Tunnel owners need a measured record of the lining, and sending people along it with tripods is slow and often unsafe. Survey crews need a lidar mapping quadcopter that flies where there are no satellite signals, carries its scanner, camera, inertial unit and computer, and is ready again soon after each flight.

Two people carry it, ready to fly, through ordinary access doors. Tunnels are dusty, draughty and drip from the roof. The crew must be able to change the battery by hand, without tools and without opening anything. They must also be able to disarm the craft at the craft itself and stop it by radio in flight.

The scanner is given. It is 78 mm across its base and 70 mm high, and is held by four M3 threads on a 40 mm square and two 2 mm dowels 52 mm apart. It must see all round.

The maker is a small builder of survey aircraft. It has its own assembly and electronics benches, and the usual suppliers for machining, sheet metal, composites, casting, moulding, printing, rubber and aircraft components.

| Target or limit | Value |
|---|---|
| Yearly volume | 50 |
| Mapping kit carried, with its covers and leads | 0.95 kg |
| Hover time on one battery | 0.18 h (11 min) |
| Take-off mass | 4 kg at most |
| Full thrust, against draughts | at least 1.8 times the weight |
| Width with propellers fitted | passes a 900 mm door |
| Standing height | 400 mm at most |
| Touchdown without damage | 0.7 m/s |
| Scanner's view | unbroken all round, level and above |
| Surroundings | dust and dripping water |

# The design

**What the tunnel asks**

Two cases size this craft: hover, which empties the battery, and a hard touchdown, which loads the structure. My mass budget is 3.4 kg. A metal frame may bring that to 3.7 kg, which is an estimate until one is weighed, so I size the lift for the heavier figure.

**Rotors that fit a door**

Six rotors would survive a motor failure. In a width of 790 mm, which leaves 55 mm a side in the door, and with 50 mm between tips, their propellers can be about 257 mm across, which gives 0.31 m² of disc. Four 330 mm propellers give 0.34 m² (4 x 0.0855 m²) in the same width, with two motors and two controllers fewer. I take four, in an X with the motors 325 mm from the centre. Neighbouring tips clear each other by 130 mm, and the blades pass 46 mm from the housing. The price is that one dead motor brings the craft down. So the flight controller holds it to 3 m/s and 8 m of height, and stops the motors if it tips past 60 degrees, which I put at half a second after the failure. By then the three live motors, with 56 N on 3.7 kg, can have added 7.6 m/s sideways and carried it 3.4 m. The fall from 8 m takes 1.3 s, which at 10.6 m/s is another 14 m. That makes 17 m, so the flight controller bars it from the 20 m round the crew's post, and it takes off and lands outside them. It also lands at once if the mapping computer stops giving its position. It can drift on the way down, and for that the crew has the radio stop.

The propellers are 13 x 5.5. With a thrust coefficient of 0.082, each gives 18.7 N at 7,500 rpm. Hover takes 9 N each at 5,200 rpm, and 4 x 9 = 36 N lifts 3.7 kg.

Each motor drives its propeller directly. A gearbox would let a smaller motor do the work, but it adds wear and needs sealing against dust. Hover needs 0.15 N m against a continuous rating of 0.24. Full thrust needs 0.31 against a peak of 0.32, so it is for seconds only. At 400 rpm/V, 7,500 rpm makes 18.8 V of back-EMF, which a 22.2 V pack can drive.

The shafts take 4 x 0.15 N m x 545 rad/s = 327 W in hover. At about 77% through motor and controller, plus 47 W for electronics, that makes 470 W. In 0.18 h this uses 85 Wh of the 111 Wh in a 22.2 V, 5 Ah pack.

**Arms gripped between two plates**

A bolt through each arm would be the simplest fixing, but it would cross the bore where the leads run. Instead, two aluminium plates 22 mm apart squeeze split nylon blocks round each tube, at 69 and 103 mm from the centre. Their bolts pass beside the tube. The nylon seats are 15.92 mm for a 16 mm tube and the halves stand 1.2 mm apart, so the bolts have something to draw on. Printed nylon creeps, so when to retighten them has to be worked out.

The arm is 16 x 1 mm tube. A 12 mm tube with the same wall has a 10 mm bore, and the controller's 10 x 5.2 mm plug won't pass. On landing, about 0.25 kg at the tip under 18 g pulls down with 44 N. Over the 215 mm beyond the outer clamp that gives 44 x 215 / 166 = 57 MPa, against a yield of 276 for 6061-T6.

Carbon tube and plate would be lighter at similar stiffness. I choose aluminium because it takes close dowel holes in a 1 mm wall cleanly, and the mass limit has room for it. Dowels of 3 mm at both ends clock the tube, so the motors stand upright without adjustment.

At the tip, a milled aluminium mount holds the motor above and the speed controller below. Controllers in the centre would need three long phase leads in each arm and would heat the bay. Out here they sit in the propeller's wash, and only a supply pair and a signal lead run through the tube.

**Landing without springs**

Sprung legs would soften the landing but add joints and mass. At 0.7 m/s, rubber caps on the skids are enough. They and the skids can give 4 mm before the tee's flat sole meets the ground. I estimate an 18 g peak, or 655 N in all and 164 N a cap.

The cap's centre is 79 mm beyond the tee. The 10 x 2 mm skid therefore sees 164 x 79 / 85.5 = 152 MPa, and in 7075-T6 it yields at about 540 N a cap. The struts splay 25 degrees for a 232 mm track, and see 327 x sin 25° x 114 / 166 = 95 MPa at the bracket, also inside 276. Each leg bracket is screwed from below into four spacers, so both plates carry it and it comes off from outside.

**Scanner on top, battery below**

The scanner needs the highest place. Set straight on the roof, its window centre would see down only about 7.6 degrees before meeting the far propeller tips. A 30 mm pedestal, printed with holes for its 40 mm square of screws and its dowels 52 mm apart, makes that 11 degrees, and the inertial unit and lidar interface hang inside it. Dowels bring the scanner back to within about 0.3 degrees after service, and a calibration against the inertial unit has to take out the rest.

A battery inside the housing would mean opening it after every flight. It hangs under a tray instead, held by two hook-and-loop straps, with 75 mm of air beneath the straps. It slides to balance the craft.

Housing, pedestal and radio pods are printed in PA12. At 50 a year a mould has little to spread over, and printing gives bosses, louvres and hood in one piece. Printing also suits the nylon clamps, brackets and tees. Plates are laser-cut, tubes sawn, posts turned. The tray is routed from phenolic laminate, which doesn't conduct beside the battery leads.

**Leads, air and water**

Hover draws 21 A through 12 AWG leads, an XT60 pair and an 80 A fuse. A distribution board in the bay feeds each arm through a 20 A fuse and a plug. The flight controller has its own 5 V converter and fuse, and the mapping kit hangs on two separately fused branches, so a short there shouldn't take the flight controller's supply. Each supply voltage has a plug that no other lead uses. Holes are large enough for finished plugs, and slit grommets narrow them afterwards to 4.4 mm.

The computer needs air, so the housing can't be sealed. A 25 mm fan draws through louvres and a foam filter at the front, and the air leaves by the pods' slots. A foam gasket, squeezed from 3 to 2 mm, closes the housing on the upper plate. A rim round the roof hatch keeps water out.

**Building it and opening it again**

The lower plate takes brackets, spacers, posts and the distribution board. The finished arms lie down in their lower clamps and plug in, and the upper halves and plate close over them. Legs follow, then the electronics, housing, pedestal, pods, tray and battery. The propellers go on last, before the main power plug is joined.

A speed controller swings down with its cover after four screws, so its motor plug can be pulled. Replacing it means opening the frame, where its leads plug in. The pedestal lifts off from above with the scanner still on it. An arm is slower, since the housing and upper plate must come off first.

**Against the brief**

- Volume of 50: met; no piece needs its own mould or die.
- Mapping kit of 0.95 kg: not shown yet. Scanner, interface, inertial unit, camera and computer make 680 g, and the covers and leads have to be added up.
- Hover for 0.18 h: reached by calculation; to be tested in flight.
- Mass: 3.4 kg budgeted and 3.7 kg estimated with the metal frame, which is only 0.3 kg inside 4 kg. Every piece, screw and lead has to be added up before release, and the sum is to be confirmed by weighing.
- Thrust: met by calculation at 22.2 V, where 4 x 18.7 N is 2.1 times the weight at 3.7 kg; to be tested on a nearly empty pack. The motors then draw 4 x 13.5 = 54 A, and the electronics 2 A more. A 50 A fuse could blow under that and drop the craft. The 80 A fuse carries it at 70% of its rating, and is there for a short, which draws far more. The XT60 pair is rated at 60 A, and the copper of the 12 AWG leads warms by about 1.4 K a second, so this too is for seconds only. The flight controller trims full throttle to the pack's voltage, so that a freshly charged pack draws no more.
- Door: met, 790 mm leaves 55 mm a side. Two people can carry it by the motor mounts, at 18 N a person.
- Height: met, 328 mm.
- Touchdown at 0.7 m/s: on a level landing the tubes hold by calculation; a landing on one corner, the rubber's stiffness and the printed brackets are to be tested. This gear is not for drops.
- Scanner's view: met at level and above, as nothing else reaches its window, 281 mm up. Beams steeper than 11 degrees down can cross the propeller discs.
- Dust and drips: not met yet, and to be tested. The motors are open, with only bearing shields and winding varnish. The housing is notched for the arms, and beside each clamp this leaves openings about 20 and 6 mm wide and 22 mm high, through which dust and splashes can reach the distribution board. Closed-cell foam must fill them and the gap of about 1 mm at the housing's skirt, and the grommets need bores that fit their leads. The pods stand 1 mm off the housing, where water could run in, so a 1.5 mm strip of closed-cell foam on each pod's edge is squeezed into that gap.
- Battery change by hand: met, with two straps, one power plug and the cell alarm. How soon it can fly again has yet to be timed.
- Stopping: met at the craft, by an arming button to a separate output processor. The radio command goes there too, but its reach along a tunnel has to be tested, and a response to a lost link laid down. There is no contactor, so a running craft is stopped by radio. A hand reaching for the button passes the blades, so the flight controller starts the motors only on a radio command, and stops them by itself after landing. Tests must show that this landing stop never acts in the air.

Two more trade-offs remain. The battery has no cut-off of its own, because that would drop the craft, so a cell alarm and an automatic landing guard it. The propellers also enter the camera's picture beyond about 27 degrees to either side, and the buyer has yet to say whether that is wide enough.

**Not yet fit to fly near a crew**

The limits on speed, height, throttle and distance from the crew, and the responses to a lost position and a lost radio link, aren't in the model yet. The flight controller's limits, its stop on tipping and its stop after landing have yet to be proved in flight, the radio stop along a tunnel, and the motors, housing and pods in dust and under dripping water. These tests hold up its release, and so do the openings beside the arm clamps, at the skirt and round the leads, which must be closed first.

design.py (build123d, millimetres) builds the pieces and their assembly, and ends with product, the parts list, where each made piece names the folder of its shop programs. Its other words: bodies: what moves as one, the first standing still; joins: how the copies of a body hold; joints: a tree, each at 0 in the pose drawn; cables: drawn only; order: each copy with the way it comes from, and how far; show: about six seconds of the product at work; yearly: how many are made in a year; spec: the ratings, loads, sizes and flows of such a product; drives: what moves each axis; tools: tool points with their payload; balances: it walks, flies, swims or balances. Part 1 of 3:

FILE: design.py
"""Lidar mapping quadcopter for tunnels. +y is forward; the battery leads hang at the rear."""
import math

from build123d import *

# ---- Screws: clearance holes and heat-set inserts
M3, M25, M6 = 3, 2.5, 6
M3_CLEAR, M25_CLEAR, M3_SINK = 3.4, 2.9, 6.8  # the countersink takes ISO 10642
INSERT_D, INSERT_L, INSERT_HOLE_L, BOSS_D = 4, 5, 7, 9

# ---- Centre frame
MOTOR_R, ARM_ANGLES = 325, (45, 135, 225, 315)
PLATE_T, UPPER_T, LOWER_Z, BAY_H = 2, 1.5, 144, 22
BAY_Z = LOWER_Z + PLATE_T
ARM_Z, UPPER_Z = BAY_Z + BAY_H / 2, BAY_Z + BAY_H
DECK_Z = UPPER_Z + UPPER_T
PLATE_X, PLATE_Y, PLATE_R = 67.5, 96.5, 3  # half sizes
WIRE_Y, MAIN_WIRE_X, BRANCH_WIRE_XS = -7, 7, (17, 21.5)  # the row in which the leads leave the bay
BELLY_WINDOW, BELLY_SEAL = (50, 12), (56, 12, 3)  # the window passes an XT60
UPPER_WINDOWS, WINDOW_R = [(0, 0, 60, 23), (0, 54, 44, 56), (0, -72, 28, 28)], 5  # x, y, width, length
SIDE_WAY_X, FEED_WAY = 50, (-37, -71)  # holes for leads
GROMMET_HOLE, CAMERA_HOLE, GROMMET_BORE, GROMMET_LIP, GROMMET_SLIT = 11, 8, 4.4, 1.2, 0.2  # each hole passes the plug of its lead
SIGNAL_D, BRANCH_D, PHASE_D, ARM_WIRE_D, MAIN_WIRE_D = 1.6, 1.8, 1.8, 2.6, 4  # 22, 20, 18, 16 and 12 AWG
CORE_D, SHEATH_D = 1, 2.6  # 26 AWG; up to six such cores in a sleeve
SPACER_D, POST_CHAMFER, TAP_L, TAP_DRILL_L = 6, 0.3, 7, 9

# ---- Arms
TUBE_D, TUBE_WALL, ARM_START, ARM_L = 16, 1, 60, 234.5
TIP_PLAY = 0.5  # the dowel sets the mount on the tube, whose sawn end stays clear of the seat's floor
ROOT_START, ROOT_L, ROOT_WAY_D, ROOT_R = 54, 24, 13, 69
CLAMP_R, CLAMP_L, CLAMP_W, CLAMP_PITCH, CLAMP_GAP = 103, 14, 32, 24, 0.6
SEAT_D, SEAT_GAP = TUBE_D - 0.08, 1.2  # the nylon halves are tight on the tube, and stand apart for the bolts to draw on
COLLAR_D, COLLAR_END = 20, 130
PEG_D, PEG_L = 3, 1.4
KEY_D, KEY_L, KEY_SLIP, KEY_IN_METAL, KEY_IN_NYLON = 3, 6, 3.05, 2.98, 3.1  # dowels that clock each tube at both ends: pressed into metal, bonded into nylon
KEY_Z = TUBE_D / 2 - TUBE_WALL  # they end flush with the tube's bore
PRINT_PLAY = 0.3
LEAD_IN = 0.5
PLUG_D, PLUG_BORE, PLUG_L = 13.7, 11.5, 30  # enters a raw bore 0.2 undersize, and passes an XT30 plug

# ---- Motor mounts; x runs outward from the motor's axis
MOUNT_NOSE, MOUNT_TAIL, MOUNT_W, MOUNT_H, MOUNT_R = 30, -60, 36, 20, 3
NECK_X, NECK_W, NECK_BLEND = ARM_START + ARM_L + TIP_PLAY - MOTOR_R, 30, 5
SCALLOP_X, SCALLOP_R, SCALLOP_DEPTH = -45, 5, 2
CAP_PLAY, MOUNT_WAY_D, DRAIN_D = 0.5, 12, 4
POCKET_FROM, POCKET_TO, POCKET_W, POCKET_R, DECK_T = -27.5, 28, 32, 3.5, 3
WINDOW_XS, WINDOW_L, WINDOW_H = (-9, 16), 15, 5
COVER_Y, COVER_BOSS_R, COVER_T = 14.5, 3, 1
COVER_VENT_XS, COVER_VENT = (-16, -3, 3, 9, 22), (3, 16)
PHASE_X, PHASE_SLOT, SHAFT_WAY_D = -23.5, (16, 6), 8  # the slot passes the motor's plug
ESC_X, ESC_SIZE = 5, (28, 16, 6)
MR30_W, MR30_T, MR30_PITCH, MR30_END, MR30_NOSE, MR30_AT = 13, 5, 3.5, 11, 6, (4, 0, 2.7)

# ---- Motors and propellers; z from the mount's face
MOTOR_D, MOTOR_H, MOTOR_PCD, MOTOR_BASE_D, MOTOR_BASE_T = 40, 28, 25, 38, 4
SHAFT_D, BEARING_D, BEARING_W, BEARING_ZS, MOTOR_TUBE_D = 4, 9, 4, (2.5, 15), 12  # bearings 684ZZ
STATOR_D, STATOR_Z, STATOR_H, SLOTS, POLES, BELL_BORE = 33, 8, 10, 12, 14, 36.4
TOOTH_W, COIL_W, AIR_GAP = 2.6, 4.8, 0.4
CLIP_T, STUD_L, PIN_D, PIN_PITCH = 0.6, 14.5, 3, 12
HUB_D, HUB_H = 20, 5
WASHER_D, WASHER_T, WASHER_BORE, WASHER_RIM, WASHER_TOP_D = 18, 2, 6.2, 1.2, 12
BLADE = [(7, 13, 0, 4), (22, 20, 16, 3.4), (42, 30, 24, 2.8), (65, 34, 19, 2.4), (95, 31, 13, 2), (125, 25, 10, 1.6), (150, 18, 8, 1.2), (165, 8, 8, 0.8)]  # radius, chord, angle, thickness: 13 x 5.5

# ---- Legs; z runs up the strut from the skid's axis
SPLAY, TRACK, SKID_D, SKID_L, CAP_D, CAP_L, CAP_BORE = 25, 232, 10, 220, 21, 22, 9.6
SKID_WALL = 2
SKID_Z = CAP_D / 2
LEG_L = (LOWER_Z - SKID_Z) / math.cos(math.radians(SPLAY))
STRUT_START, STRUT_L, STRUT_HOLE, STRUT_TOP_HOLE = 7, 131, 12, 18
SOCKET_W, SOCKET_L, SOCKET_R, SOCKET_PLAY, SLIT_W = 22, 33, 7, 0.2, 1
FLANGE_L, FLANGE_W, FLANGE_T, FLANGE_X, FLANGE_PITCH = 41, 48, 7.5, -0.5, (20, 38)
FLANGE_ROW_X, WASHER_M3 = -6, (3.2, 7, 0.5)
BORE_FLOOR = STRUT_START + STRUT_L - LEG_L
TEE_L, TEE_D, TEE_H, TEE_SOCKET_D, TEE_WEB, TEE_BOLT, TEE_PAD = 44, 15, 32, 21, 7, (15.5, 12), 22
TEE_SOLE = SKID_D / 2 + 1.5  # a flat underneath leaves caps and skid 4 mm of stroke

# ---- Battery
TRAY_POST_L, TRAY_W, TRAY_L, PAD_SIZE = 25, 90, 180, (36, 172, 3)  # the pad leaves the tray's screws free
TRAY_Z = LOWER_Z - TRAY_POST_L - PLATE_T
BATTERY_SIZE, BATTERY_R = (50, 180, 37), 3
BATTERY_Z = TRAY_Z - PAD_SIZE[2] - BATTERY_SIZE[2]
STRAP_YS, STRAP_W, STRAP_T, STRAP_SLOT = (-35, 35), 20, 1.5, (4, 24)
TRAY_WINDOW_X, TRAY_WINDOWS = 36.5, [(-58, 40), (0, 56), (58, 40)]  # y, length
FUSE_X, FUSE_SIZE = 37, (20, 48, 16)
XT60_W, XT60_T, XT60_PITCH, XT60_END = 16, 8, 7.2, 15
LOOP_AT, LOOP_SLANT, BRANCH_XS, BRANCH_Y = (41, -128, 80), 50, (-20, 29), -86

# ---- Housing, pods and pedestal
WALL, CORNER_R = 2.5, 4
HOUSING_W, HOUSING_L, SKIRT_Z, STEP_Z = 142, 200, BAY_Z + 0.5, 185
WAIST_W, WAIST_Z, EAVES_W, EAVES_Z = 132, 195, 130, 205
ROOF_W, ROOF_L, ROOF_Z, HATCH = 102, 104, 228, 76
SHOULDER = math.degrees(math.atan2(ROOF_Z - EAVES_Z, (HOUSING_L - ROOF_L) / 2))
GASKET_IN, GASKET_OUT, GASKET_T, GASKET_GAP, LEDGE_T = (122, 180, 21), (132, 190, 24), 3, 2, 3  # width, length, chamfer
NOTCH_Y, NOTCH_L = 69.5, 51
VENT_W, RIM_T, RIM_H, TONGUE_L, RIB_W = 2.5, 2, 4, 30, 4  # the rim round the hatch, and the tongues and rib that key the pedestal
GROMMET_AT, BUTTON_AT = (3, -60), (24, -60)
TIE_Z, TIE_SPAN, TIE_W, TIE_T = 179, 7, 2.5, 0.9
FAN_X, FRONT_Z, FAN_SIZE, FAN_T, FAN_PITCH = 36, 188.5, 25, 10, 20
HOOD_SIZE, FILTER_SIZE, FILTER_SLOT, FILTER_MOUTH = (30, 30, 8.5), (26, 26, 5), 4.5, 3.5
LOUVRE_PITCH, LOUVRE_GAP, LOUVRE_SLANT, LOUVRE_WS, DRIVER_D = 4.8, 2.8, 30, (12, 24, 24, 24, 12), 5.2
PORT_X, PORT_D = -36, 12
POD_IN, POD_OUT, POD_L, POD_H, POD_WALL, POD_SEAL_T, ANTENNA_X = 72, 106, 70, 40, 2, 1.5, 79  # the seal fills the 1 mm between pod and housing
WHIP_AT, WHIP_L = (-84, 24), 80  # a quarter wave at 900 MHz, under the lower plate as its ground plane
PEDESTAL_W, PEDESTAL_H, PEDESTAL_TOP, UNIT_BOSS_H = 98, 30, 4, 4
HEAD_BORE_D, HEAD_BORE_L = 6.5, 3.5
LIDAR_Z = ROOF_Z + PEDESTAL_H
HANG_Z = LIDAR_Z - PEDESTAL_TOP - UNIT_BOSS_H
CAMERA_SIZE, CAMERA_Y, BRACKET_T, BRACKET_H, BRACKET_L, BRACKET_R = (30, 24, 28), 18, 1.5, 28, 32, 1.5
CAMERA_SCREW_YS, BRACKET_SCREW_ZS, CAMERA_WAY_D, EAR_R = (12, 24), (-9.5, 9.5), 11, 8

# ---- Lidar; z from its underside
LIDAR_BASE_D, LIDAR_BASE_H, LIDAR_WINDOW_D, LIDAR_WINDOW_H, LIDAR_CAP_D, LIDAR_CAP_H = 78, 23, 63, 23, 72, 24
LIDAR_FINS, LIDAR_FIN_T, LIDAR_LEAD = 28, 4, (-5, -48, 15)
LIDAR_FLOOR, LIDAR_BORE, SPINDLE_D, LIDAR_BEARING_D, LIDAR_BEARING_W, LIDAR_BEARING_ZS = 7, 59, 10, 19, 5, (16, 44)
DOWEL_D, DOWEL_L, DOWEL_XS = 2, 6, (-26, 26)

# ---- Electronics
POST_L, BOARD_T = 10, 1.6
PDB_W, PDB_CHAMFER, PDB_PITCH, PDB_TURN, ARM_SOCKET_R = 66, 12, 45, 45, 25
PDB_LOBE, PDB_LOBE_HOLE, PDB_SENSE = (8, 48), 41, (5, 5)  # the lobe carries the flight controller's converter
REGULATOR_Y, REGULATOR_SIZE, REGULATOR_SOCKETS = -72, (48, 34), [(-9.5, 12), (6, 12)]  # battery, 12 V
PILOT_Y, PILOT_SIZE, DAMPER_T = -33, (54, 39, 18), 3
COMPUTER_Y, COMPUTER_SIZE, SINK_SIZE, SINK_FINS, SINK_FAN = 44, (90, 63), (58, 40, 20), 13, (35, 10)
IMU_Y, IMU_SIZE, INTERFACE_AT, INTERFACE_SIZE = 18, (30, 26, 14), (-4, -24), (56, 32, 16)
INTERFACE_SOCKETS, INTERFACE_FEED_Z = [(7, 0), (-10, 0)], -11  # lidar, Ethernet
RADIO_X, RADIO_SIZE, RECEIVER_SIZE = 91, (22, 44, 13), (22, 30, 13)
# Latching plugs: pitch, what the header is wider than its row of pins, its depth and height, how far the plug stands out
GH = (1.25, 4.5, 4.25, 4.2, 3.1)  # JST GH, 1 A a way, 30 to 26 AWG
XA = (2.5, 5, 6.4, 7, 2.8)  # JST XA, 3 A a way, 24 to 20 AWG
HEADER_WALL, HEADER_FLOOR, PLUG_PLAY, LATCH_W, LATCH_T, BARB = 0.7, 0.6, 0.05, 1.6, 0.45, 0.35
# Each supply voltage has a plug that no other lead has: battery, 12 V, 5 V
FEED, TWELVE, FIVE = (XA, 2), (XA, 4), (GH, 6)
THROTTLE, BLOWER, DATA, NETWORK, SCAN = (GH, 2), (GH, 3), (GH, 4), (GH, 5), (GH, 8)
PILOT_SOCKETS = {"rotor 1": (THROTTLE, 18, 15), "rotor 2": (THROTTLE, -18, 15), "rotor 3": (THROTTLE, -8, 15), "rotor 4": (THROTTLE, 8, 15),
                 "receiver in": (DATA, -18, 1), "5 V in": (FIVE, -4, 1), "pilot serial": (DATA, 8, 1), "button in": (DATA, 19, 1)}
COMPUTER_SOCKETS = {"Ethernet in": (NETWORK, -17, -26), "inertial in": (DATA, -6, -26), "computer serial": (DATA, 4, -26), "12 V in": (TWELVE, 18, -26),
                    "radio in": (DATA, 38, -4), "service in": (DATA, -38, -4), "camera in": (DATA, 0, 26), "fan out": (BLOWER, 18, 26)}
PLUG_GRIP = 0.04  # the Amass plugs hold by friction
XT30_W, XT30_T, XT30_PITCH, XT30_BODY, XT30_NOSE, XT30_PLUG_L = 10, 5.2, 5, 8, 6, 12


def corners(x, y):
    return [(x, y), (-x, y), (-x, -y), (x, -y)]


def turned(x, y, angle):
    c, s = math.cos(math.radians(angle)), math.sin(math.radians(angle))
    return x * c - y * s, x * s + y * c


def shifted(points, x, y):
    return [(u + x, v + y) for u, v in points]


# ---- Hole patterns
ROOT_HOLES, CLAMP_HOLES = ([turned(r, s * CLAMP_PITCH / 2, a) for a in ARM_ANGLES for s in (1, -1)] for r in (ROOT_R, CLAMP_R))
ARM_PEG_HOLES = [turned(r, 0, a) for r in (ROOT_R, CLAMP_R) for a in ARM_ANGLES]
KEY_XS = (ROOT_R - ARM_START, MOTOR_R + SCALLOP_X - ARM_START)
HOUSING_HOLES = corners(55, 91)
DECK_WAYS = [FEED_WAY, (SIDE_WAY_X, 0), (-SIDE_WAY_X, 0)]
TRAY_HOLES = corners(22, 65)
POD_HOLES = corners(101, 30)
PEDESTAL_HOLES = corners(42.5, 42.5)
LIDAR_HOLES = corners(20, 20)
IMU_HOLES = corners(11, 16.5)
INTERFACE_HOLES = [(-32, 0), (32, 0)]
PDB_HOLES = [(PDB_LOBE_HOLE, PDB_LOBE_HOLE)] + corners(PDB_PITCH / 2, PDB_PITCH / 2)[1:]
PDB_BATTERY_PADS = [turned(s * MAIN_WIRE_X, WIRE_Y, -PDB_TURN) for s in (1, -1)]  # plus, minus
PDB_BRANCH_PADS = [[turned(s * x, WIRE_Y, -PDB_TURN) for x in BRANCH_WIRE_XS[::-s]] for s in (-1, 1)]  # plus and minus of the regulator's and the lidar's branch
REGULATOR_HOLES = corners(20, 13)
COMPUTER_HOLES = corners(29, 27)
BAY_POSTS = [turned(*p, PDB_TURN) for p in PDB_HOLES]
DECK_POSTS = shifted(REGULATOR_HOLES, 0, REGULATOR_Y) + shifted(COMPUTER_HOLES, 0, COMPUTER_Y)
UNIT_HOLES = shifted(IMU_HOLES, 0, IMU_Y) + shifted(INTERFACE_HOLES, *INTERFACE_AT)
FLANGE_HOLES = shifted(corners(FLANGE_PITCH[0] / 2, FLANGE_PITCH[1] / 2), FLANGE_ROW_X, 0)
FLANGE_PEGS = [(FLANGE_ROW_X, s * FLANGE_PITCH[1] / 2) for s in (1, -1)]
LEG_TOP_X = TRACK / 2 - LEG_L * math.sin(math.radians(SPLAY))
LEG_HOLES, LEG_PEG_HOLES = ([turned(LEG_TOP_X + x, y, a) for a in (0, 180) for x, y in points] for points in (FLANGE_HOLES, FLANGE_PEGS))
MOTOR_HOLES = [turned(MOTOR_PCD / 2, 0, a) for a in (0, 90, 180, 270)]
CAP_HOLES = shifted(corners(9, 11), SCALLOP_X, 0)
COVER_HOLES = [(x, s * COVER_Y) for x in WINDOW_XS for s in (1, -1)]
FAN_HOLES = corners(FAN_PITCH / 2, FAN_PITCH / 2)

UP = (Align.CENTER, Align.CENTER, Align.MIN)
DOWN = (Align.CENTER, Align.CENTER, Align.MAX)
CUT = Mode.SUBTRACT
FLIP = Rot(180, 0, 0)


def at(points, z):
    return [(x, y, z) for x, y in points]


def on_shoulder(x, y):
    """A place on the housing's rear shoulder, with z pointing out of it."""
    return Pos(x, y, EAVES_Z + (HOUSING_L / 2 + y) * math.tan(math.radians(SHOULDER))) * Rot(SHOULDER, 0, 0)


def half_section(points):
    """A closed outline of (radius, z), for revolving about z."""
    with BuildSketch(Plane.XZ) as sketch:
        with BuildLine():
            Polyline(*points, close=True)
        make_face()
    return sketch.sketch


def octagon(width, length, corner, z=0):
    with BuildSketch(Plane.XY.offset(z)) as sketch:
        Rectangle(width, length)
        chamfer(sketch.vertices(), corner)
    return sketch.sketch


# ======== Centre frame

def plate_outline(wings):
    """The body with a lobe under each arm clamp; the lower plate has wings for the pods."""
    with BuildSketch() as sketch:
        Rectangle(2 * PLATE_X, 2 * PLATE_Y)
        with PolarLocations(CLAMP_R + CLAMP_L / 2, len(ARM_ANGLES), ARM_ANGLES[0]):
            Rectangle(CLAMP_R / 2, CLAMP_W, align=(Align.MAX, Align.CENTER))
        if wings:
            lobe = turned(CLAMP_R + CLAMP_L / 2, -CLAMP_W / 2, ARM_ANGLES[0])
            side = [(lobe[0], -lobe[1]), (POD_OUT, -POD_L / 2 - 2), (POD_OUT, POD_L / 2 + 2), lobe]
            Polygon(*side, *[(-x, -y) for x, y in side], align=None)
        fillet(sketch.vertices(), PLATE_R)
    return sketch.sketch


def make_lower_plate():
    """It closes the bay from below."""
    with BuildPart() as part:
        extrude(plate_outline(wings=True), PLATE_T)
        with BuildSketch():
            with Locations((0, WIRE_Y)):
                RectangleRounded(*BELLY_WINDOW, PLATE_R)
            with Locations(*ROOT_HOLES, *CLAMP_HOLES, *ARM_PEG_HOLES, *TRAY_HOLES, *POD_HOLES, *BAY_POSTS, *LEG_HOLES, *LEG_PEG_HOLES, *HOUSING_HOLES):
                Circle(M3_CLEAR / 2)
            with Locations(FEED_WAY):
                Circle(GROMMET_HOLE / 2)
            with Locations(WHIP_AT):
                Circle(M6 / 2 + PRINT_PLAY)
        extrude(amount=PLATE_T, mode=CUT)
    return part.part


def housing_columns(play=0):
    """The section of the housing's four columns, which reach down to the lower plate."""
    with BuildSketch() as sketch:
        with Locations(*[(x, y + math.copysign(BOSS_D / 2, y)) for x, y in HOUSING_HOLES]):
            SlotOverall(2 * BOSS_D + 2 * play, BOSS_D + 2 * play, rotation=90)
        Rectangle(HOUSING_W, HOUSING_L - WALL, mode=Mode.INTERSECT)
    return sketch.sketch


def make_upper_plate():
    """Its notches locate the housing. The cooling air leaves through its windows, and the branch fuses lie under the middle one."""
    with BuildPart() as part:
        extrude(plate_outline(wings=False), UPPER_T)
        with BuildSketch():
            for x, y, width, length in UPPER_WINDOWS:
                with Locations((x, y)):
                    RectangleRounded(width, length, WINDOW_R)
            with Locations(*ROOT_HOLES, *CLAMP_HOLES, *ARM_PEG_HOLES, *LEG_HOLES, *DECK_POSTS):
                Circle(M3_CLEAR / 2)
            with Locations(*DECK_WAYS):
                Circle(GROMMET_HOLE / 2)
            add(housing_columns(PRINT_PLAY))
        extrude(amount=UPPER_T, mode=CUT)
    return part.part


def make_belly_seal():  # two of these close the lower plate's window round the leads
    width, length, thickness = BELLY_SEAL
    with BuildPart() as part:
        with BuildSketch() as plan:
            Rectangle(width, length, align=(Align.CENTER, Align.MIN))
            fillet(plan.vertices().group_by(Axis.Y)[-1], PLATE_R)
            for xs, d in (([MAIN_WIRE_X], MAIN_WIRE_D), (BRANCH_WIRE_XS, BRANCH_D)):
                with Locations(*[(s * x, 0) for x in xs for s in (1, -1)]):
                    Circle(d / 2, mode=CUT)
        extrude(amount=thickness)
    return part.part


def post(length):
    """A round post, tapped M3 from both ends, or through if it is short."""
    with BuildPart() as part:
        Cylinder(SPACER_D / 2, length, align=UP)
        chamfer(part.edges().filter_by(GeomType.CIRCLE), POST_CHAMFER)
        if length < 2 * TAP_DRILL_L:
            Cylinder(M3 / 2, length, align=UP, mode=CUT)
        else:
            with Locations(Pos(0, 0, 0), Pos(0, 0, length) * FLIP):
                Cylinder(M3 / 2, TAP_L, align=UP, mode=CUT)
                Cylinder((M3 - 0.5) / 2, TAP_DRILL_L, align=UP, mode=CUT)
    return part.part


def make_plate_spacer():
    return post(BAY_H)


def make_board_post():
    return post(POST_L)


def make_tray_post():
    return post(TRAY_POST_L)


# ======== Arms

def make_arm_tube():
    with BuildPart() as part:
        with BuildSketch(Plane.YZ):
            Circle(TUBE_D / 2)
            Circle(TUBE_D / 2 - TUBE_WALL, mode=CUT)
        extrude(amount=ARM_L)
        with Locations(*[(x, 0, 0) for x in KEY_XS]):  # reamed in one jig
            Hole(KEY_SLIP / 2)
    return part.part


def make_root_fitting():
    """One half; its bolts pass beside the tube, and its mouth keeps the leads off the tube's edge."""
    start, seat, end = ROOT_START - ROOT_R, ARM_START - ROOT_R - PRINT_PLAY, ROOT_START + ROOT_L - ROOT_R
    with BuildPart() as part:
        with BuildSketch():
            with Locations(((start + end) / 2, 0)):
                RectangleRounded(ROOT_L, CLAMP_W, PLATE_R)
        extrude(amount=BAY_H / 2)
        revolve(half_section([(0, start), (ROOT_WAY_D / 2 + 1, start), (ROOT_WAY_D / 2, start + 1), (ROOT_WAY_D / 2, seat), (SEAT_D / 2, seat),
                              (SEAT_D / 2, end - LEAD_IN), (SEAT_D / 2 + LEAD_IN, end), (0, end)]).rotate(Axis.Y, 90), Axis.X, mode=CUT)
        split(bisect_by=Plane.XY.offset(SEAT_GAP / 2))
        with GridLocations(0, CLAMP_PITCH, 1, 2):
            Hole(M3_CLEAR / 2)
        Hole(KEY_IN_NYLON / 2)
    return part.part


def make_arm_clamp():
    """One half; the plates draw two of them onto the tube, and no spacer near it holds the plates apart."""
    with BuildPart() as part:
        with BuildSketch():
            RectangleRounded(CLAMP_L, CLAMP_W, PLATE_R)
        extrude(amount=BAY_H / 2)
        with BuildSketch(Plane.YZ):
            Circle(COLLAR_D / 2)
        extrude(amount=COLLAR_END - CLAMP_R)
        chamfer(part.edges().group_by(Axis.X)[-1], 0.6)
        with BuildSketch(Plane.YZ):
            Circle(SEAT_D / 2)
        extrude(amount=COLLAR_END - CLAMP_R, both=True, mode=CUT)
        split(bisect_by=Plane.XY.offset(SEAT_GAP / 2))
        with GridLocations(0, CLAMP_PITCH, 1, 2):
            Hole(M3_CLEAR / 2)
        with Locations((0, 0, BAY_H / 2)):
            Cylinder(PEG_D / 2, PEG_L, align=UP)
        chamfer(part.edges().group_by(Axis.Z)[-1], 0.4)
    return part.part


def make_tube_plug():  # bonded in with epoxy; bears the mount's clamp and guides the leads
    with BuildPart() as part:
        Cylinder(PLUG_D / 2, PLUG_L, align=UP)
        chamfer(part.edges().group_by(Axis.Z)[-1], LEAD_IN)
        Hole(PLUG_BORE / 2)
    return part.part


def mount_outline(neck_only=False):
    nose = NECK_X - CAP_PLAY
    with BuildSketch() as sketch:
        if neck_only:
            with Locations(((MOUNT_TAIL + nose) / 2, 0)):
                Rectangle(nose - MOUNT_TAIL, NECK_W)
            fillet(sketch.vertices().group_by(Axis.X)[0], MOUNT_R)
        else:
            side = [(MOUNT_NOSE, MOUNT_W / 2), (NECK_X + (MOUNT_W - NECK_W) / 2, MOUNT_W / 2), (NECK_X, NECK_W / 2), (MOUNT_TAIL, NECK_W / 2)]
            Polygon(*side, *[(x, -y) for x, y in side[::-1]], align=None)
            tail, neck, shoulder, front = sketch.vertices().group_by(Axis.X)
            fillet(tail + shoulder + front, MOUNT_R)
            fillet([v for v in sketch.vertices() if abs(v.X - NECK_X) < 0.01], NECK_BLEND)
        with Locations(*[(SCALLOP_X, s * (NECK_W / 2 + SCALLOP_R - SCALLOP_DEPTH)) for s in (1, -1)]):
            Circle(SCALLOP_R, mode=CUT)
    return sketch.sketch


def mount_pocket():
    """The room of the speed controller, with a boss at each cover screw."""
    with BuildSketch(Plane.XY.offset(-MOUNT_H / 2)) as sketch:
        with Locations(((POCKET_FROM + POCKET_TO) / 2, 0)):
            Rectangle(POCKET_TO - POCKET_FROM, POCKET_W)
        with Locations(*COVER_HOLES):
            Circle(COVER_BOSS_R, mode=CUT)
        fillet([v for v in sketch.vertices() if abs(abs(v.Y) - POCKET_W / 2) < 0.01], POCKET_R)
    return sketch.sketch


def make_motor_mount():
    """A dowel clocks it on the tube. Its cover swings down with the controller, and brings the motor's plug out of the pocket."""
    with BuildPart() as part:
        extrude(mount_outline(), MOUNT_H / 2, both=True)
        extrude(mount_pocket(), MOUNT_H - DECK_T, dir=(0, 0, 1), mode=CUT)
        with BuildSketch(Plane.YZ.offset(NECK_X)):  # the tube's seat, and the room of the cap
            Circle(TUBE_D / 2)
            with Locations((0, CLAMP_GAP / 2)):
                Rectangle(MOUNT_W, MOUNT_H, align=(Align.CENTER, Align.MAX))
        extrude(amount=MOUNT_TAIL - NECK_X, mode=CUT)
        with BuildSketch(Plane.YZ.offset(NECK_X)):
            Circle(MOUNT_WAY_D / 2)
        extrude(amount=POCKET_FROM - NECK_X, mode=CUT)
        with BuildSketch(Plane.YZ.offset(POCKET_TO)):
            Circle(DRAIN_D / 2)
        extrude(amount=MOUNT_NOSE - POCKET_TO, mode=CUT)
        with BuildSketch(Plane.XZ):
            with Locations(*[(x, 0) for x in WINDOW_XS]):
                SlotOverall(WINDOW_L, WINDOW_H)
        extrude(amount=MOUNT_W / 2, both=True, mode=CUT)
        with BuildSketch(Plane.XY.offset(MOUNT_H / 2)):
            Circle(SHAFT_WAY_D / 2)
            with Locations(*MOTOR_HOLES):
                Circle(M3_CLEAR / 2)
            with Locations((PHASE_X, 0)):
                SlotOverall(*PHASE_SLOT, rotation=90)
        extrude(amount=-DECK_T, mode=CUT)
        with Locations(*CAP_HOLES):
            Hole(M25_CLEAR / 2)
        with Locations((SCALLOP_X, 0, 0)):
            Hole(KEY_IN_METAL / 2)
        with Locations(*COVER_HOLES):
            Cylinder(M25 / 2, MOUNT_H / 2, align=DOWN, mode=CUT)
    return part.part


def make_mount_cap():
    with BuildPart() as part:
        extrude(mount_outline(neck_only=True), -MOUNT_H / 2)
        split(bisect_by=Plane.XY.offset(-CLAMP_GAP / 2), keep=Keep.BOTTOM)
        with BuildSketch(Plane.YZ):
            Circle(TUBE_D / 2)
        extrude(amount=MOUNT_TAIL, mode=CUT)
        with Locations(*CAP_HOLES):
            Hole(M25 / 2)
    return part.part


def make_mount_cover():
    with BuildPart() as part:
        with BuildSketch():
            with Locations(((POCKET_FROM + MOUNT_NOSE) / 2, 0)):
                RectangleRounded(MOUNT_NOSE - POCKET_FROM, MOUNT_W, MOUNT_R)
            with Locations(*COVER_HOLES):
                Circle(M25_CLEAR / 2, mode=CUT)
            with Locations(*[(x, 0) for x in COVER_VENT_XS]):
                SlotOverall(*COVER_VENT[::-1], rotation=90, mode=CUT)
        extrude(amount=COVER_T)
    return part.part


def make_lead_bush():  # slit, to go round the phase leads; keeps them off the mount's edge
    length, width = PHASE_SLOT
    with BuildPart() as part:
        for z, grow, height in ((0, 0, -DECK_T), (0, 1.6, 0.6), (-DECK_T, 1.6, -0.6)):  # its waist and two lips
            with BuildSketch(Plane.XY.offset(z)):
                SlotOverall(length + grow, width + grow, rotation=90)
                SlotOverall(length - 1.4, width - 1.4, rotation=90, mode=CUT)
            extrude(amount=height)
        Box(width, GROMMET_SLIT, 3 * DECK_T, align=(Align.MIN, Align.CENTER, Align.CENTER), mode=CUT)
    return part.part


def make_phase_socket():  # Amass MR30, on the controller's leads
    with BuildPart() as part:
        extrude(keyed(MR30_W, MR30_T, MR30_END), -MR30_END + MR30_NOSE / 2)
        extrude(keyed(MR30_W - 1.2, MR30_T - 1.2, MR30_NOSE / 2), -MR30_NOSE)
    return part.part


def make_phase_plug():  # Amass MR30, on the motor's leads
    with BuildPart() as part:
        extrude(keyed(MR30_W, MR30_T, MR30_NOSE / 2), -MR30_END - MR30_NOSE / 2)
        extrude(keyed(MR30_W - 1.2 - PLUG_GRIP, MR30_T - 1.2 - PLUG_GRIP, MR30_NOSE / 2), -MR30_NOSE, mode=CUT)
    return part.part


def make_speed_controller():
    with BuildPart() as part:
        Box(*ESC_SIZE, align=UP)
        fillet(part.edges().filter_by(Axis.X), 2)
        with Locations((3, 0, ESC_SIZE[2])), GridLocations(0, 3, 1, 4):
            Box(ESC_SIZE[0] - 12, 1.5, 1, align=DOWN, mode=CUT)
    return part.part


# ======== Motors and propellers

def make_motor_base():
    top = BEARING_ZS[1] + BEARING_W
    with BuildPart() as part:
        revolve(half_section([(BEARING_D / 2, 0), (MOTOR_BASE_D / 2, 0), (MOTOR_BASE_D / 2, MOTOR_BASE_T), (MOTOR_TUBE_D / 2 + 1, MOTOR_BASE_T),
                              (MOTOR_TUBE_D / 2 + 1, STATOR_Z), (MOTOR_TUBE_D / 2, STATOR_Z), (MOTOR_TUBE_D / 2, top), (BEARING_D / 2, top),
                              (BEARING_D / 2, BEARING_ZS[1]), (3.8, BEARING_ZS[1]), (3.8, BEARING_ZS[0] + BEARING_W), (BEARING_D / 2, BEARING_ZS[0] + BEARING_W)]), Axis.Z)
        with Locations(*MOTOR_HOLES):
            Hole(M3 / 2)
        with PolarLocations(MOTOR_PCD / 2, 4, 45):
            Hole(4)
    return part.part


def make_motor_stator():  # a stack of electrical steel laminations
    with BuildPart() as part:
        with BuildSketch(Plane.XY.offset(STATOR_Z)):
            Circle(STATOR_D / 2)
            Circle(STATOR_D / 2 - 1.2, mode=CUT)
            with PolarLocations(STATOR_D / 2, SLOTS, 180 / SLOTS):
                Rectangle(4, 1.6, mode=CUT)
            with PolarLocations(0, SLOTS):
                Rectangle(STATOR_D / 2 - 0.6, TOOTH_W, align=(Align.MIN, Align.CENTER))
            Circle(MOTOR_TUBE_D / 2 + 2)
            Circle(MOTOR_TUBE_D / 2, mode=CUT)
        extrude(amount=STATOR_H)
    return part.part


def make_motor_winding():  # twelve coils and their connecting ring
    with BuildPart() as part:
        with PolarLocations(12, SLOTS), Locations((0, 0, STATOR_Z + STATOR_H / 2)):
            Box(5.6, COIL_W, STATOR_H + 4)
            Box(5.6, TOOTH_W, STATOR_H, mode=CUT)
        revolve(half_section([(10.5, STATOR_Z - 2.8), (13, STATOR_Z - 2.8), (13, STATOR_Z - 1.5), (10.5, STATOR_Z - 1.5)]), Axis.Z)
    return part.part


def ring(bore, outside, width):
    with BuildPart() as part:
        Cylinder(outside / 2, width, align=UP)
        Hole(bore / 2)
    return part.part


def make_motor_inner_ring():
    return ring(SHAFT_D, 5.6, BEARING_W)


def make_motor_outer_ring():  # with its balls and shields
    return ring(5.7, BEARING_D, BEARING_W)


def make_motor_shaft():
    with BuildPart() as part:
        groove = BEARING_ZS[0] - CLIP_T - 0.05
        revolve(half_section([(0, 0.8), (SHAFT_D / 2, 0.8), (SHAFT_D / 2, groove), (1.6, groove), (1.6, BEARING_ZS[0]), (SHAFT_D / 2, BEARING_ZS[0]),
                              (SHAFT_D / 2, MOTOR_H - 1), (0, MOTOR_H - 1)]), Axis.Z)
    return part.part


def make_motor_circlip():
    with BuildPart() as part:
        with BuildSketch():
            Circle(2.8)
            Circle(1.6, mode=CUT)
            Rectangle(4, 2.6, align=(Align.MIN, Align.CENTER), mode=CUT)
        extrude(amount=CLIP_T)
    return part.part


def make_motor_bell():  # an aluminium cap on a steel ring that closes the magnets' flux, drawn as one
    seat, rim = BEARING_ZS[1] + BEARING_W, MOTOR_BASE_T + 1
    with BuildPart() as part:
        revolve(half_section([(0, MOTOR_H - 1), (SHAFT_D / 2, MOTOR_H - 1), (SHAFT_D / 2, seat), (2.8, seat), (2.8, seat + 1), (5, seat + 2), (6, MOTOR_H - 4),
                              (BELL_BORE / 2, MOTOR_H - 4), (BELL_BORE / 2, rim), (MOTOR_D / 2, rim), (MOTOR_D / 2, MOTOR_H - 2.2), (MOTOR_D / 2 - 1, MOTOR_H - 1.2),
                              (HUB_D / 2, MOTOR_H), (M6 / 2, MOTOR_H), (M6 / 2, MOTOR_H + STUD_L - 0.6), (M6 / 2 - 0.6, MOTOR_H + STUD_L), (0, MOTOR_H + STUD_L)]), Axis.Z)
        with BuildSketch(Plane.XY.offset(MOTOR_H)):  # cooling windows
            with PolarLocations(14.3, 6, 30):
                SlotOverall(10, 5.5, rotation=90)
        extrude(amount=-5, mode=CUT)
        with Locations((0, 0, MOTOR_H)), GridLocations(PIN_PITCH, 0, 2, 1):  # drive pins
            Cylinder(PIN_D / 2, HUB_H - 1.5, align=UP)
    return part.part


def make_motor_magnets():  # fourteen magnets in their carrier
    with BuildPart() as part:
        with BuildSketch(Plane.XY.offset(STATOR_Z - 1)):
            Circle(BELL_BORE / 2)
            Circle(STATOR_D / 2 + AIR_GAP, mode=CUT)
            with PolarLocations(STATOR_D / 2 + AIR_GAP, POLES):
                Rectangle(2, 1.4, mode=CUT)
        extrude(amount=STATOR_H + 2)
    return part.part


def blade_section(radius, chord, angle, thickness, hand):
    """A cambered section; hand 1 leads with +y, and turns anticlockwise."""
    camber = 0.04 * chord * min(angle, 6) / 6
    back = [(0.45, 0), (0.38, 0.32), (0.15, 0.5), (-0.2, 0.38), (-0.55, 0.1)]
    sides = [[turned(u * chord, s * v * thickness + camber * (0.5 - 4 * (u + 0.05) ** 2), angle) for u, v in back] for s in (1, -1)]
    points = [(hand * u, v + HUB_H / 2) for u, v in sides[0][::-1] + sides[1][1:]]
    with BuildSketch(Plane.YZ.offset(radius)) as sketch:
        with BuildLine():
            Spline(*points)
            Line(points[-1], points[0])
        make_face()
    return sketch.sketch


def propeller(hand):
    with BuildPart() as part:
        blade = loft([blade_section(*row, hand) for row in BLADE])
        add(blade.rotate(Axis.Z, 180))
        Cylinder(HUB_D / 2, HUB_H, align=UP)
        Hole(M6 / 2 + 0.05)
        with GridLocations(PIN_PITCH, 0, 2, 1):
            Hole(PIN_D / 2 + 0.05)
    return part.part


def make_anticlockwise_propeller():
    return propeller(1)


def make_clockwise_propeller():
    return propeller(-1)


def make_propeller_washer():
    with BuildPart() as part:
        revolve(half_section([(WASHER_BORE / 2, 0), (WASHER_D / 2, 0), (WASHER_D / 2, WASHER_RIM), (WASHER_TOP_D / 2, WASHER_T), (WASHER_BORE / 2, WASHER_T)]), Axis.Z)
    return part.part


# ======== Legs

def make_leg_bracket():
    """Its origin is where the strut's axis meets the lower plate. Its screws go into four spacers, so that both plates carry the leg."""
    plate, bore = Plane(Rot(0, SPLAY, 0)), (TUBE_D + SOCKET_PLAY) / 2
    with BuildPart() as part:
        with BuildSketch(Plane.XY.offset(-SOCKET_L)):
            RectangleRounded(SOCKET_W, SOCKET_W, SOCKET_R)
        extrude(amount=SOCKET_L + SOCKET_W)
        split(bisect_by=plate, keep=Keep.BOTTOM)
        with BuildSketch(plate), Locations((FLANGE_X, 0)):
            RectangleRounded(FLANGE_L, FLANGE_W, WINDOW_R)
            with Locations((-FLANGE_L / 2, 0)):  # clears a screw of the distribution board
                Circle(WINDOW_R, mode=CUT)
        extrude(amount=-FLANGE_T)
        fillet(part.faces().filter_by(plate).sort_by(Axis(plate.origin, plate.z_dir))[0].inner_wires()[0].edges(), 2)
        revolve(half_section([(0, BORE_FLOOR), (bore, BORE_FLOOR), (bore, LEAD_IN - SOCKET_L), (bore + LEAD_IN, -SOCKET_L), (0, -SOCKET_L)]), Axis.Z, mode=CUT)
        with Locations((0, 0, BORE_FLOOR)):
            Box(SOCKET_W + 6, SLIT_W, SOCKET_L, align=DOWN, mode=CUT)
        with Locations(Pos(0, 0, BORE_FLOOR - STRUT_TOP_HOLE) * Rot(90, 0, 0)):
            Hole(M3_CLEAR / 2)
        with Locations(plate):
            with Locations(*FLANGE_HOLES):
                Cylinder(M3_CLEAR / 2, FLANGE_T, align=DOWN, mode=CUT)
            with Locations(*FLANGE_PEGS):
                Cylinder(PEG_D / 2, PEG_L, align=UP)
    return part.part


def make_leg_strut():
    with BuildPart() as part:
        Cylinder(TUBE_D / 2, STRUT_L, align=UP)
        Hole(TUBE_D / 2 - TUBE_WALL)
        with Locations(Pos(0, 0, STRUT_HOLE) * Rot(0, 90, 0), Pos(0, 0, STRUT_L - STRUT_TOP_HOLE) * Rot(90, 0, 0)):
            Hole(M3_CLEAR / 2)
    return part.part


def make_skid_tube():
    with BuildPart() as part:
        Cylinder(SKID_D / 2, SKID_L)
        Hole(SKID_D / 2 - SKID_WALL)
    return part.part


def make_skid_cap():
    return ring(CAP_BORE, CAP_D, CAP_L)


def make_tee():
    """Slit down to the skid, so that its three bolts pinch both tubes."""
    bolt_y, bolt_z = TEE_BOLT
    cross = Pos(0, 0, STRUT_START + STRUT_HOLE) * Rot(0, 90, 0)
    with BuildPart() as part:
        revolve(half_section([(0, 0), (TEE_D / 2 - 0.5, 0), (TEE_SOCKET_D / 2, STRUT_START), (TEE_SOCKET_D / 2, TEE_H - 1), (TEE_SOCKET_D / 2 - 1, TEE_H), (0, TEE_H)]), Axis.Z)
        with BuildSketch(Plane.XZ):
            Circle(TEE_D / 2)
        extrude(amount=TEE_L / 2, both=True)
        with BuildSketch(Plane.YZ):
            Polygon((-bolt_y - 5, 0), (bolt_y + 5, 0), (bolt_y + 5, bolt_z + 2), (TUBE_D / 2, TEE_H - 4), (-TUBE_D / 2, TEE_H - 4), (-bolt_y - 5, bolt_z + 2), align=None)
        extrude(amount=TEE_WEB / 2, both=True)
        with Locations(cross):
            Cylinder(4, TEE_PAD)
            Hole(M3_CLEAR / 2)
        with Locations(*[Pos(0, y, bolt_z) * Rot(0, 90, 0) for y in (bolt_y, -bolt_y)]):
            Hole(M3_CLEAR / 2)
        revolve(half_section([(0, STRUT_START), (TUBE_D / 2, STRUT_START), (TUBE_D / 2, TEE_H - 0.6), (TUBE_D / 2 + 0.6, TEE_H), (0, TEE_H)]), Axis.Z, mode=CUT)
        revolve(half_section([(0, -TEE_L / 2), (SKID_D / 2 + 0.6, -TEE_L / 2), (SKID_D / 2, 0.6 - TEE_L / 2), (SKID_D / 2, TEE_L / 2 - 0.6),
                              (SKID_D / 2 + 0.6, TEE_L / 2), (0, TEE_L / 2)]).rotate(Axis.X, 90), Axis.Y, mode=CUT)
        Box(SLIT_W, TEE_L, TEE_H, align=UP, mode=CUT)
        split(bisect_by=Plane(Rot(0, SPLAY, 0)).offset(-TEE_SOLE))
    return part.part


# ======== Battery

STRAP_SLOTS = [(s * (BATTERY_SIZE[0] / 2 + STRAP_T), y) for y in STRAP_YS for s in (1, -1)]


def make_battery_tray():
    """The battery's side is up; the screws are sunk so that no head can chafe the pack."""
    with BuildPart() as part:
        with BuildSketch():
            RectangleRounded(TRAY_W, TRAY_L, 8)
            with Locations(*STRAP_SLOTS):
                SlotOverall(*STRAP_SLOT[::-1], rotation=90, mode=CUT)
            for y, length in TRAY_WINDOWS:
                with Locations((TRAY_WINDOW_X, y), (-TRAY_WINDOW_X, y)):
                    SlotOverall(length, 8, rotation=90, mode=CUT)
        extrude(amount=PLATE_T)
        with Locations(*at(TRAY_HOLES, PLATE_T)):
            CounterSinkHole(M3_CLEAR / 2, M3_SINK / 2, counter_sink_angle=90)
    return part.part


def pad(width, length, thickness):
    with BuildPart() as part:
        with BuildSketch():
            RectangleRounded(width, length, 3)
        extrude(amount=thickness)
    return part.part


def make_battery_pad():
    return pad(*PAD_SIZE)


def make_battery():
    with BuildPart() as part:
        Box(*BATTERY_SIZE, align=UP)
        fillet(part.edges(), BATTERY_R)
    return part.part


def make_battery_strap():
    height = TRAY_Z + PLATE_T - BATTERY_Z
    with BuildPart() as part:
        with BuildSketch(Plane.XZ) as loop:
            Rectangle(BATTERY_SIZE[0], height, align=(Align.CENTER, Align.MIN))
            fillet(loop.vertices().group_by(Axis.Y)[0], BATTERY_R)
            fillet(loop.vertices().group_by(Axis.Y)[-1], 0.5)
            inside = loop.sketch_local
            offset(amount=STRAP_T)
            add(inside, mode=CUT)
        extrude(amount=STRAP_W / 2, both=True)
    return part.part


def make_main_fuse():  # a MIDI link, 41 long with holes 30 apart, under the lid of its holder
    width, length, height = FUSE_SIZE
    with BuildPart() as part:
        Box(width, length, height - 4, align=UP)
        with Locations((0, 0, height - 4)):
            Box(width - 2, length - 4, 4, align=UP)
        fillet(part.edges().filter_by(Axis.Z), 3)
    return part.part


def make_cell_alarm():
    with BuildPart() as part:
        Box(10, 30, 22, align=(Align.MIN, Align.CENTER, Align.CENTER))
        fillet(part.edges().filter_by(Axis.X), 1.5)
        with Locations(Pos(10, 6, 0) * Rot(0, 90, 0)), GridLocations(10.5, 0, 2, 1):  # two buzzers
            Cylinder(4.5, 4, align=UP)
    return part.part


def keyed(width, thickness, x):
    """The section of an XT plug across x: two corners are cut off, so that it mates one way only. As on all Amass XT plugs, that side (+y) is minus."""
    with BuildSketch(Plane.YZ.offset(x)) as sketch:
        Rectangle(width, thickness)
        chamfer(sketch.vertices().group_by(Axis.X)[-1], thickness / 4)
    return sketch.sketch


def make_xt60_socket():  # Amass XT60, the live half
    with BuildPart() as part:
        extrude(keyed(XT60_W, XT60_T, -12), 8)
        extrude(keyed(XT60_W - 2, XT60_T - 2, -4), 8)
        with BuildSketch(Plane.YZ.offset(-XT60_END)), GridLocations(XT60_PITCH, 0, 2, 1):
            Circle(2.2)
        extrude(amount=3)
    return part.part


def make_xt60_plug():  # Amass XT60
    with BuildPart() as part:
        extrude(keyed(XT60_W, XT60_T, -4), 16)
        extrude(keyed(XT60_W - 2 - PLUG_GRIP, XT60_T - 2 - PLUG_GRIP, -4), 8, mode=CUT)
        with BuildSketch(Plane.YZ.offset(XT60_END)), GridLocations(XT60_PITCH, 0, 2, 1):
            Circle(2.2)
        extrude(amount=-3)
    return part.part


# ======== Housing

def hood(rows):
    """Rounded rectangles (z, width, length, radius), to be lofted."""
    sections = []
    for z, width, length, radius in rows:
        with BuildSketch(Plane.XY.offset(z)) as sketch:
            RectangleRounded(width, length, radius)
        sections.append(sketch.sketch)
    return sections

def make_housing():
    outside = [(SKIRT_Z, HOUSING_W, HOUSING_L), (STEP_Z, HOUSING_W, HOUSING_L), (WAIST_Z, WAIST_W, HOUSING_L), (EAVES_Z, EAVES_W, HOUSING_L), (ROOF_Z, ROOF_W, ROOF_L)]
    eaves, ridge = (WALL * math.tan(math.radians(a / 2)) for a in (90 - SHOULDER, SHOULDER))
    inside = [(z - drop, width - 2 * WALL, length - 2 * WALL) for (z, width, length), drop in zip(outside, (1, 0.6, 0.5, eaves))]
    inside.append((ROOF_Z - WALL, ROOF_W - 3, ROOF_L - 2 * ridge))
    front = Plane(origin=(0, HOUSING_L / 2, FRONT_Z), x_dir=(1, 0, 0), z_dir=(0, -1, 0))
    with BuildPart() as part:
        loft(hood([(*row, CORNER_R) for row in outside]), ruled=True)
        loft(hood([(*row, CORNER_R - 2) for row in inside]), ruled=True, mode=CUT)
        with BuildSketch(Plane.XY.offset(DECK_Z + GASKET_GAP)):  # the gasket's ledge
            RectangleRounded(HOUSING_W - WALL, HOUSING_L - WALL, CORNER_R)
            add(octagon(*GASKET_IN), mode=CUT)
            with Locations(*[p for p in CLAMP_HOLES if abs(p[0]) < PLATE_X]):
                Circle(3.5, mode=CUT)
        extrude(amount=LEDGE_T)
        extrude(housing_columns().moved(Pos(0, 0, BAY_Z)), DECK_Z + GASKET_GAP + LEDGE_T - BAY_Z, dir=(0, 0, 1))
        with Locations(*at(HOUSING_HOLES, BAY_Z)):
            Cylinder(INSERT_D / 2, INSERT_HOLE_L, align=UP, mode=CUT)
        with BuildSketch(Plane.YZ.offset(PLATE_X)):  # notches for the arms
            with Locations(*[(s * NOTCH_Y, DECK_Z + 0.5) for s in (1, -1)]):
                Rectangle(NOTCH_L, 2 * BAY_H, align=(Align.CENTER, Align.MAX))
        mirror(extrude(amount=2 * WALL, mode=CUT), Plane.YZ, mode=CUT)
        with BuildSketch(Plane.YZ):  # ways to the pods, for leads and the spent air
            with Locations((0, BAY_Z)):
                RectangleRounded(20, 30, 4)
        extrude(amount=HOUSING_W, both=True, mode=CUT)
        with BuildSketch(Plane.XY.offset(ROOF_Z)):  # the hatch under the pedestal, with a rim that keeps water out
            RectangleRounded(HATCH + 2 * RIM_T, HATCH + 2 * RIM_T, 10 + RIM_T)
        extrude(amount=RIM_H)
        with BuildSketch(Plane.XY.offset(ROOF_Z + RIM_H)):
            RectangleRounded(HATCH, HATCH, 10)
        extrude(amount=-WALL - RIM_H, mode=CUT)
        with Locations(*at(PEDESTAL_HOLES, ROOF_Z)):
            Cylinder(BOSS_D / 2, INSERT_HOLE_L + 2, align=DOWN)
            Cylinder(INSERT_D / 2, INSERT_HOLE_L, align=DOWN, mode=CUT)
        with Locations((HOUSING_W / 2, -HOUSING_L / 2, TIE_Z)), Locations(Pos(-TIE_SPAN, 0, 0), Pos(0, TIE_SPAN, 0) * Rot(0, 0, 90)):  # slots of the cable tie
            Box(2, 3 * WALL, TIE_W + 1, mode=CUT)
        with Locations((0, 0, ROOF_Z)), PolarLocations(PEDESTAL_W / 2 - WALL - PRINT_PLAY, 4):  # tongues that locate the pedestal
            Box(RIM_T, TONGUE_L, RIM_H, align=(Align.MAX, Align.CENTER, Align.MIN))
        with Locations((0, PEDESTAL_W / 2 - WALL, ROOF_Z)):  # only the front one lets the pedestal's rib in
            Box(RIB_W + 2 * PRINT_PLAY, 3 * RIM_T, RIM_H, align=UP, mode=CUT)
        with Locations(on_shoulder(*GROMMET_AT)):
            Cylinder(GROMMET_HOLE / 2, 3 * WALL, mode=CUT)
        with Locations(on_shoulder(*BUTTON_AT)):
            Cylinder(M6 / 2 + PRINT_PLAY, 3 * WALL, mode=CUT)
        with Locations(front), Locations(*[(0, z) for z in BRACKET_SCREW_ZS]):  # the camera's bosses
            Cylinder(BOSS_D / 2 - 0.5, INSERT_HOLE_L + 2, align=UP)
            Cylinder(INSERT_D / 2, INSERT_HOLE_L, align=UP, mode=CUT)
        with BuildSketch(front):  # the fan's grille, the camera lead's hole and the service port's
            with Locations((FAN_X, 0)):
                Circle(FAN_SIZE / 2 - 1.5)
                with GridLocations(0, 4.5, 1, 4):
                    Rectangle(FAN_SIZE, 1.5, mode=CUT)
                with Locations(*FAN_HOLES):
                    Circle(M25_CLEAR / 2)
            Circle(CAMERA_HOLE / 2)
            with Locations((PORT_X, 0)):
                Circle(PORT_D / 2 + PRINT_PLAY)
        extrude(amount=WALL, mode=CUT)
        with Locations(front), Locations((FAN_X, 0)):
            add(filter_hood())
    return part.part


def filter_hood():  # the filter is squeezed in from the side, behind louvres that shed drips
    width, height, depth = HOOD_SIZE
    with BuildPart() as part:
        Box(width, height, depth, align=DOWN)
        fillet(part.edges().filter_by(Axis.Z), 2)
        for k, slot in enumerate(LOUVRE_WS):
            with Locations((0, (k - len(LOUVRE_WS) // 2) * LOUVRE_PITCH, -(depth + FILTER_SLOT) / 2)):
                Box(slot, LOUVRE_GAP, depth - 1, rotation=(-LOUVRE_SLANT, 0, 0), mode=CUT)
        with Locations(*FAN_HOLES):
            Hole(DRIVER_D / 2)
        Box(*FILTER_SIZE[:2], FILTER_SLOT, align=DOWN, mode=CUT)
        Box(width, FILTER_SIZE[1], FILTER_MOUTH, align=(Align.MIN, Align.CENTER, Align.MAX), mode=CUT)
    return part.part


def make_air_filter():  # open-cell foam
    return pad(*FILTER_SIZE)


def make_service_port():  # USB-C, under its screw cap
    with BuildPart() as part:
        revolve(half_section([(0, -10), (PORT_D / 2, -10), (PORT_D / 2, 0), (8, 0), (8, 2), (7, 2), (7, 7), (6, 8), (0, 8)]), Axis.Z)
    return part.part


def make_cable_tie():  # holds the pale pair to the housing's corner, which is its origin
    with BuildPart() as part:
        with BuildSketch() as loop:
            with Locations((TIE_T / 2 - TIE_SPAN, TIE_SPAN - TIE_T / 2)):
                RectangleRounded(TIE_SPAN - TIE_T / 2, TIE_SPAN + 2 - TIE_T / 2, 1.2, align=(Align.MIN, Align.MAX))
            inside = loop.sketch_local
            offset(amount=TIE_T)
            add(inside, mode=CUT)
        extrude(amount=TIE_W / 2, both=True)
        with Locations((-TIE_SPAN, TIE_SPAN - 2, 0)):  # its head lies inside
            Box(3.5, 4, 4.5, align=(Align.MAX, Align.CENTER, Align.CENTER))
    return part.part


def make_gasket():  # squeezed by a third, it seals the housing to the upper plate
    with BuildPart() as part:
        extrude(octagon(*GASKET_OUT), GASKET_T)
        extrude(octagon(*GASKET_IN), GASKET_T, mode=CUT)
    return part.part


def pod(antenna):
    """A radio's cover, open toward the housing; its origin is the frame's axis."""
    with BuildPart() as part:
        for inset, mode in ((0, Mode.ADD), (POD_WALL, CUT)):
            with BuildSketch() as plan:
                with Locations((POD_IN, 0)):
                    Rectangle(POD_OUT - POD_IN - inset, POD_L - 2 * inset, align=(Align.MIN, Align.CENTER))
                fillet(plan.vertices().group_by(Axis.X)[-1], PLATE_R - inset)
            extrude(amount=POD_H - inset, mode=mode)
            if not inset:
                fillet(part.edges().group_by(Axis.Z)[-1].sort_by(Axis.X)[1:], 2)
        with Locations(*[p for p in POD_HOLES if p[0] > 0]):
            Cylinder(BOSS_D / 2 - 0.5, INSERT_HOLE_L + 3, align=UP)
            Cylinder(INSERT_D / 2, INSERT_HOLE_L, align=UP, mode=CUT)
        if antenna:
            with Locations((ANTENNA_X, 0)):
                Hole(M6 / 2 + PRINT_PLAY)
        with BuildSketch(Plane.YZ.offset(POD_OUT)):  # vents
            with Locations((0, POD_H / 2)), GridLocations(6, 0, 7, 1):
                SlotOverall(18, VENT_W, rotation=90)
        extrude(amount=-POD_WALL, mode=CUT)
    return part.part


def make_side_pod():
    return pod(antenna=True)


def make_receiver_pod():
    return pod(antenna=False)


def make_pod_seal():  # closed-cell foam on a pod's open edge, squeezed by a third against the housing
    with BuildPart() as part:
        with BuildSketch(Plane.YZ) as edge:
            Rectangle(POD_L, POD_H, align=(Align.CENTER, Align.MIN))
            fillet(edge.vertices().group_by(Axis.Y)[-1], POD_WALL)
            Rectangle(POD_L - 2 * POD_WALL, POD_H - POD_WALL, align=(Align.CENTER, Align.MIN), mode=CUT)
        extrude(amount=-POD_SEAL_T)
    return part.part


def make_pedestal():
    ceiling = PEDESTAL_H - PEDESTAL_TOP
    with BuildPart() as part:
        with BuildSketch():
            RectangleRounded(PEDESTAL_W, PEDESTAL_W, CORNER_R)
        extrude(amount=PEDESTAL_H)
        fillet(part.edges().group_by(Axis.Z)[-1], 1.5)
        with BuildSketch():
            RectangleRounded(PEDESTAL_W - 2 * WALL, PEDESTAL_W - 2 * WALL, CORNER_R - 2)
            with GridLocations(PEDESTAL_W - BOSS_D, PEDESTAL_W - BOSS_D, 2, 2):  # corner posts
                RectangleRounded(BOSS_D + 4, BOSS_D + 4, BOSS_D / 2, mode=CUT)
            with Locations((0, PEDESTAL_W / 2 - WALL)):  # the rib by which it seats one way only
                Rectangle(RIB_W, 2 * RIM_T, mode=CUT)
        extrude(amount=ceiling, mode=CUT)
        with Locations(*at(PEDESTAL_HOLES, PEDESTAL_H)):  # screwed from above, so that the lidar's unit lifts off alone
            CounterBoreHole(M3_CLEAR / 2, HEAD_BORE_D / 2, HEAD_BORE_L)
        with Locations(*at(UNIT_HOLES, ceiling - UNIT_BOSS_H)):
            Cylinder(BOSS_D / 2 - 0.5, UNIT_BOSS_H, align=UP)
            Cylinder(INSERT_D / 2, INSERT_HOLE_L - 0.5, align=UP, mode=CUT)
        with Locations(*LIDAR_HOLES):
            Hole(M3_CLEAR / 2)
        with BuildSketch(Plane.XY.offset(ceiling)):  # a hole and a slot for the lidar's dowels
            with Locations((DOWEL_XS[0], 0)):
                Circle((DOWEL_D + PRINT_PLAY) / 2)
            with Locations((DOWEL_XS[1], 0)):
                SlotOverall(DOWEL_D + PRINT_PLAY + 1, DOWEL_D + PRINT_PLAY)
        extrude(amount=PEDESTAL_TOP, mode=CUT)
        with BuildSketch(Plane.YZ.offset(PEDESTAL_W / 2)), Locations((INTERFACE_AT[1], HANG_Z + INTERFACE_FEED_Z - ROOF_Z)):  # for the supply lead
            Circle(GROMMET_HOLE / 2)
        extrude(amount=-WALL, mode=CUT)
    return part.part


def make_camera_bracket():  # its origin is on the housing's front face
    outer = CAMERA_SIZE[0] + 2 * BRACKET_T
    with BuildPart() as part:
        with BuildSketch() as plan:
            Rectangle(outer, BRACKET_L, align=(Align.CENTER, Align.MIN))
            fillet(plan.vertices().group_by(Axis.Y)[0], BRACKET_R + BRACKET_T)
            with Locations((0, BRACKET_T)):
                RectangleRounded(CAMERA_SIZE[0], 2 * BRACKET_L, BRACKET_R, align=(Align.CENTER, Align.MIN), mode=CUT)
        extrude(amount=BRACKET_H / 2, both=True)
        fillet(part.edges().filter_by(Axis.X).group_by(Axis.Y)[-1], EAR_R)
        with Locations(*[Pos(0, y, 0) * Rot(0, 90, 0) for y in CAMERA_SCREW_YS]):
            Hole(M25_CLEAR / 2)
        with Locations(Plane.XZ):
            Hole(CAMERA_WAY_D / 2)
            with Locations(*[(0, z) for z in BRACKET_SCREW_ZS]):
                Hole(M3_CLEAR / 2)
    return part.part


def make_camera():
    with BuildPart() as part:
        with Locations((0, CAMERA_Y, 0)):
            Box(*CAMERA_SIZE)
        fillet(part.edges().filter_by(Axis.Y), 2)
        with Locations(Pos(0, CAMERA_Y + CAMERA_SIZE[1] / 2, 0) * Rot(-90, 0, 0)):
            Cylinder(8, 8, align=UP)
            with Locations((0, 0, 8)):
                Cylinder(10, 5, align=UP)
            with Locations((0, 0, 11)):
                Cone(6, 8.5, 2, align=UP, mode=CUT)
        with Locations(*[Pos(s * CAMERA_SIZE[0] / 2, y, 0) * Rot(0, s * 90, 0) for s in (1, -1) for y in CAMERA_SCREW_YS]):
            Cylinder(M25 / 2, 6, align=DOWN, mode=CUT)
    return part.part


def make_fan():
    with BuildPart() as part:
        with BuildSketch():
            RectangleRounded(FAN_SIZE, FAN_SIZE, 2)
            Circle(FAN_SIZE / 2 - 1, mode=CUT)
            with Locations(*FAN_HOLES):
                Circle(M25_CLEAR / 2, mode=CUT)
            Circle(5.5)
        extrude(amount=FAN_T)
        with Locations((0, 0, FAN_T)), PolarLocations(8.5, 3):
            Box(7, 1.2, 1.2, align=DOWN)
        with Locations((0, 0, FAN_T / 2 - 0.5)), PolarLocations(7.7, 7):
            Box(6, 6.5, 0.7, rotation=(50, 0, 0))
    return part.part


def make_antenna():
    with BuildPart() as part:
        revolve(half_section([(0, -7), (M6 / 2, -7), (M6 / 2, 0), (4.5, 0), (4.5, 3), (3.8, 3.5), (3.8, 14), (2.6, 22.5), (1.5, 24), (0, 24)]), Axis.Z)
    return part.part
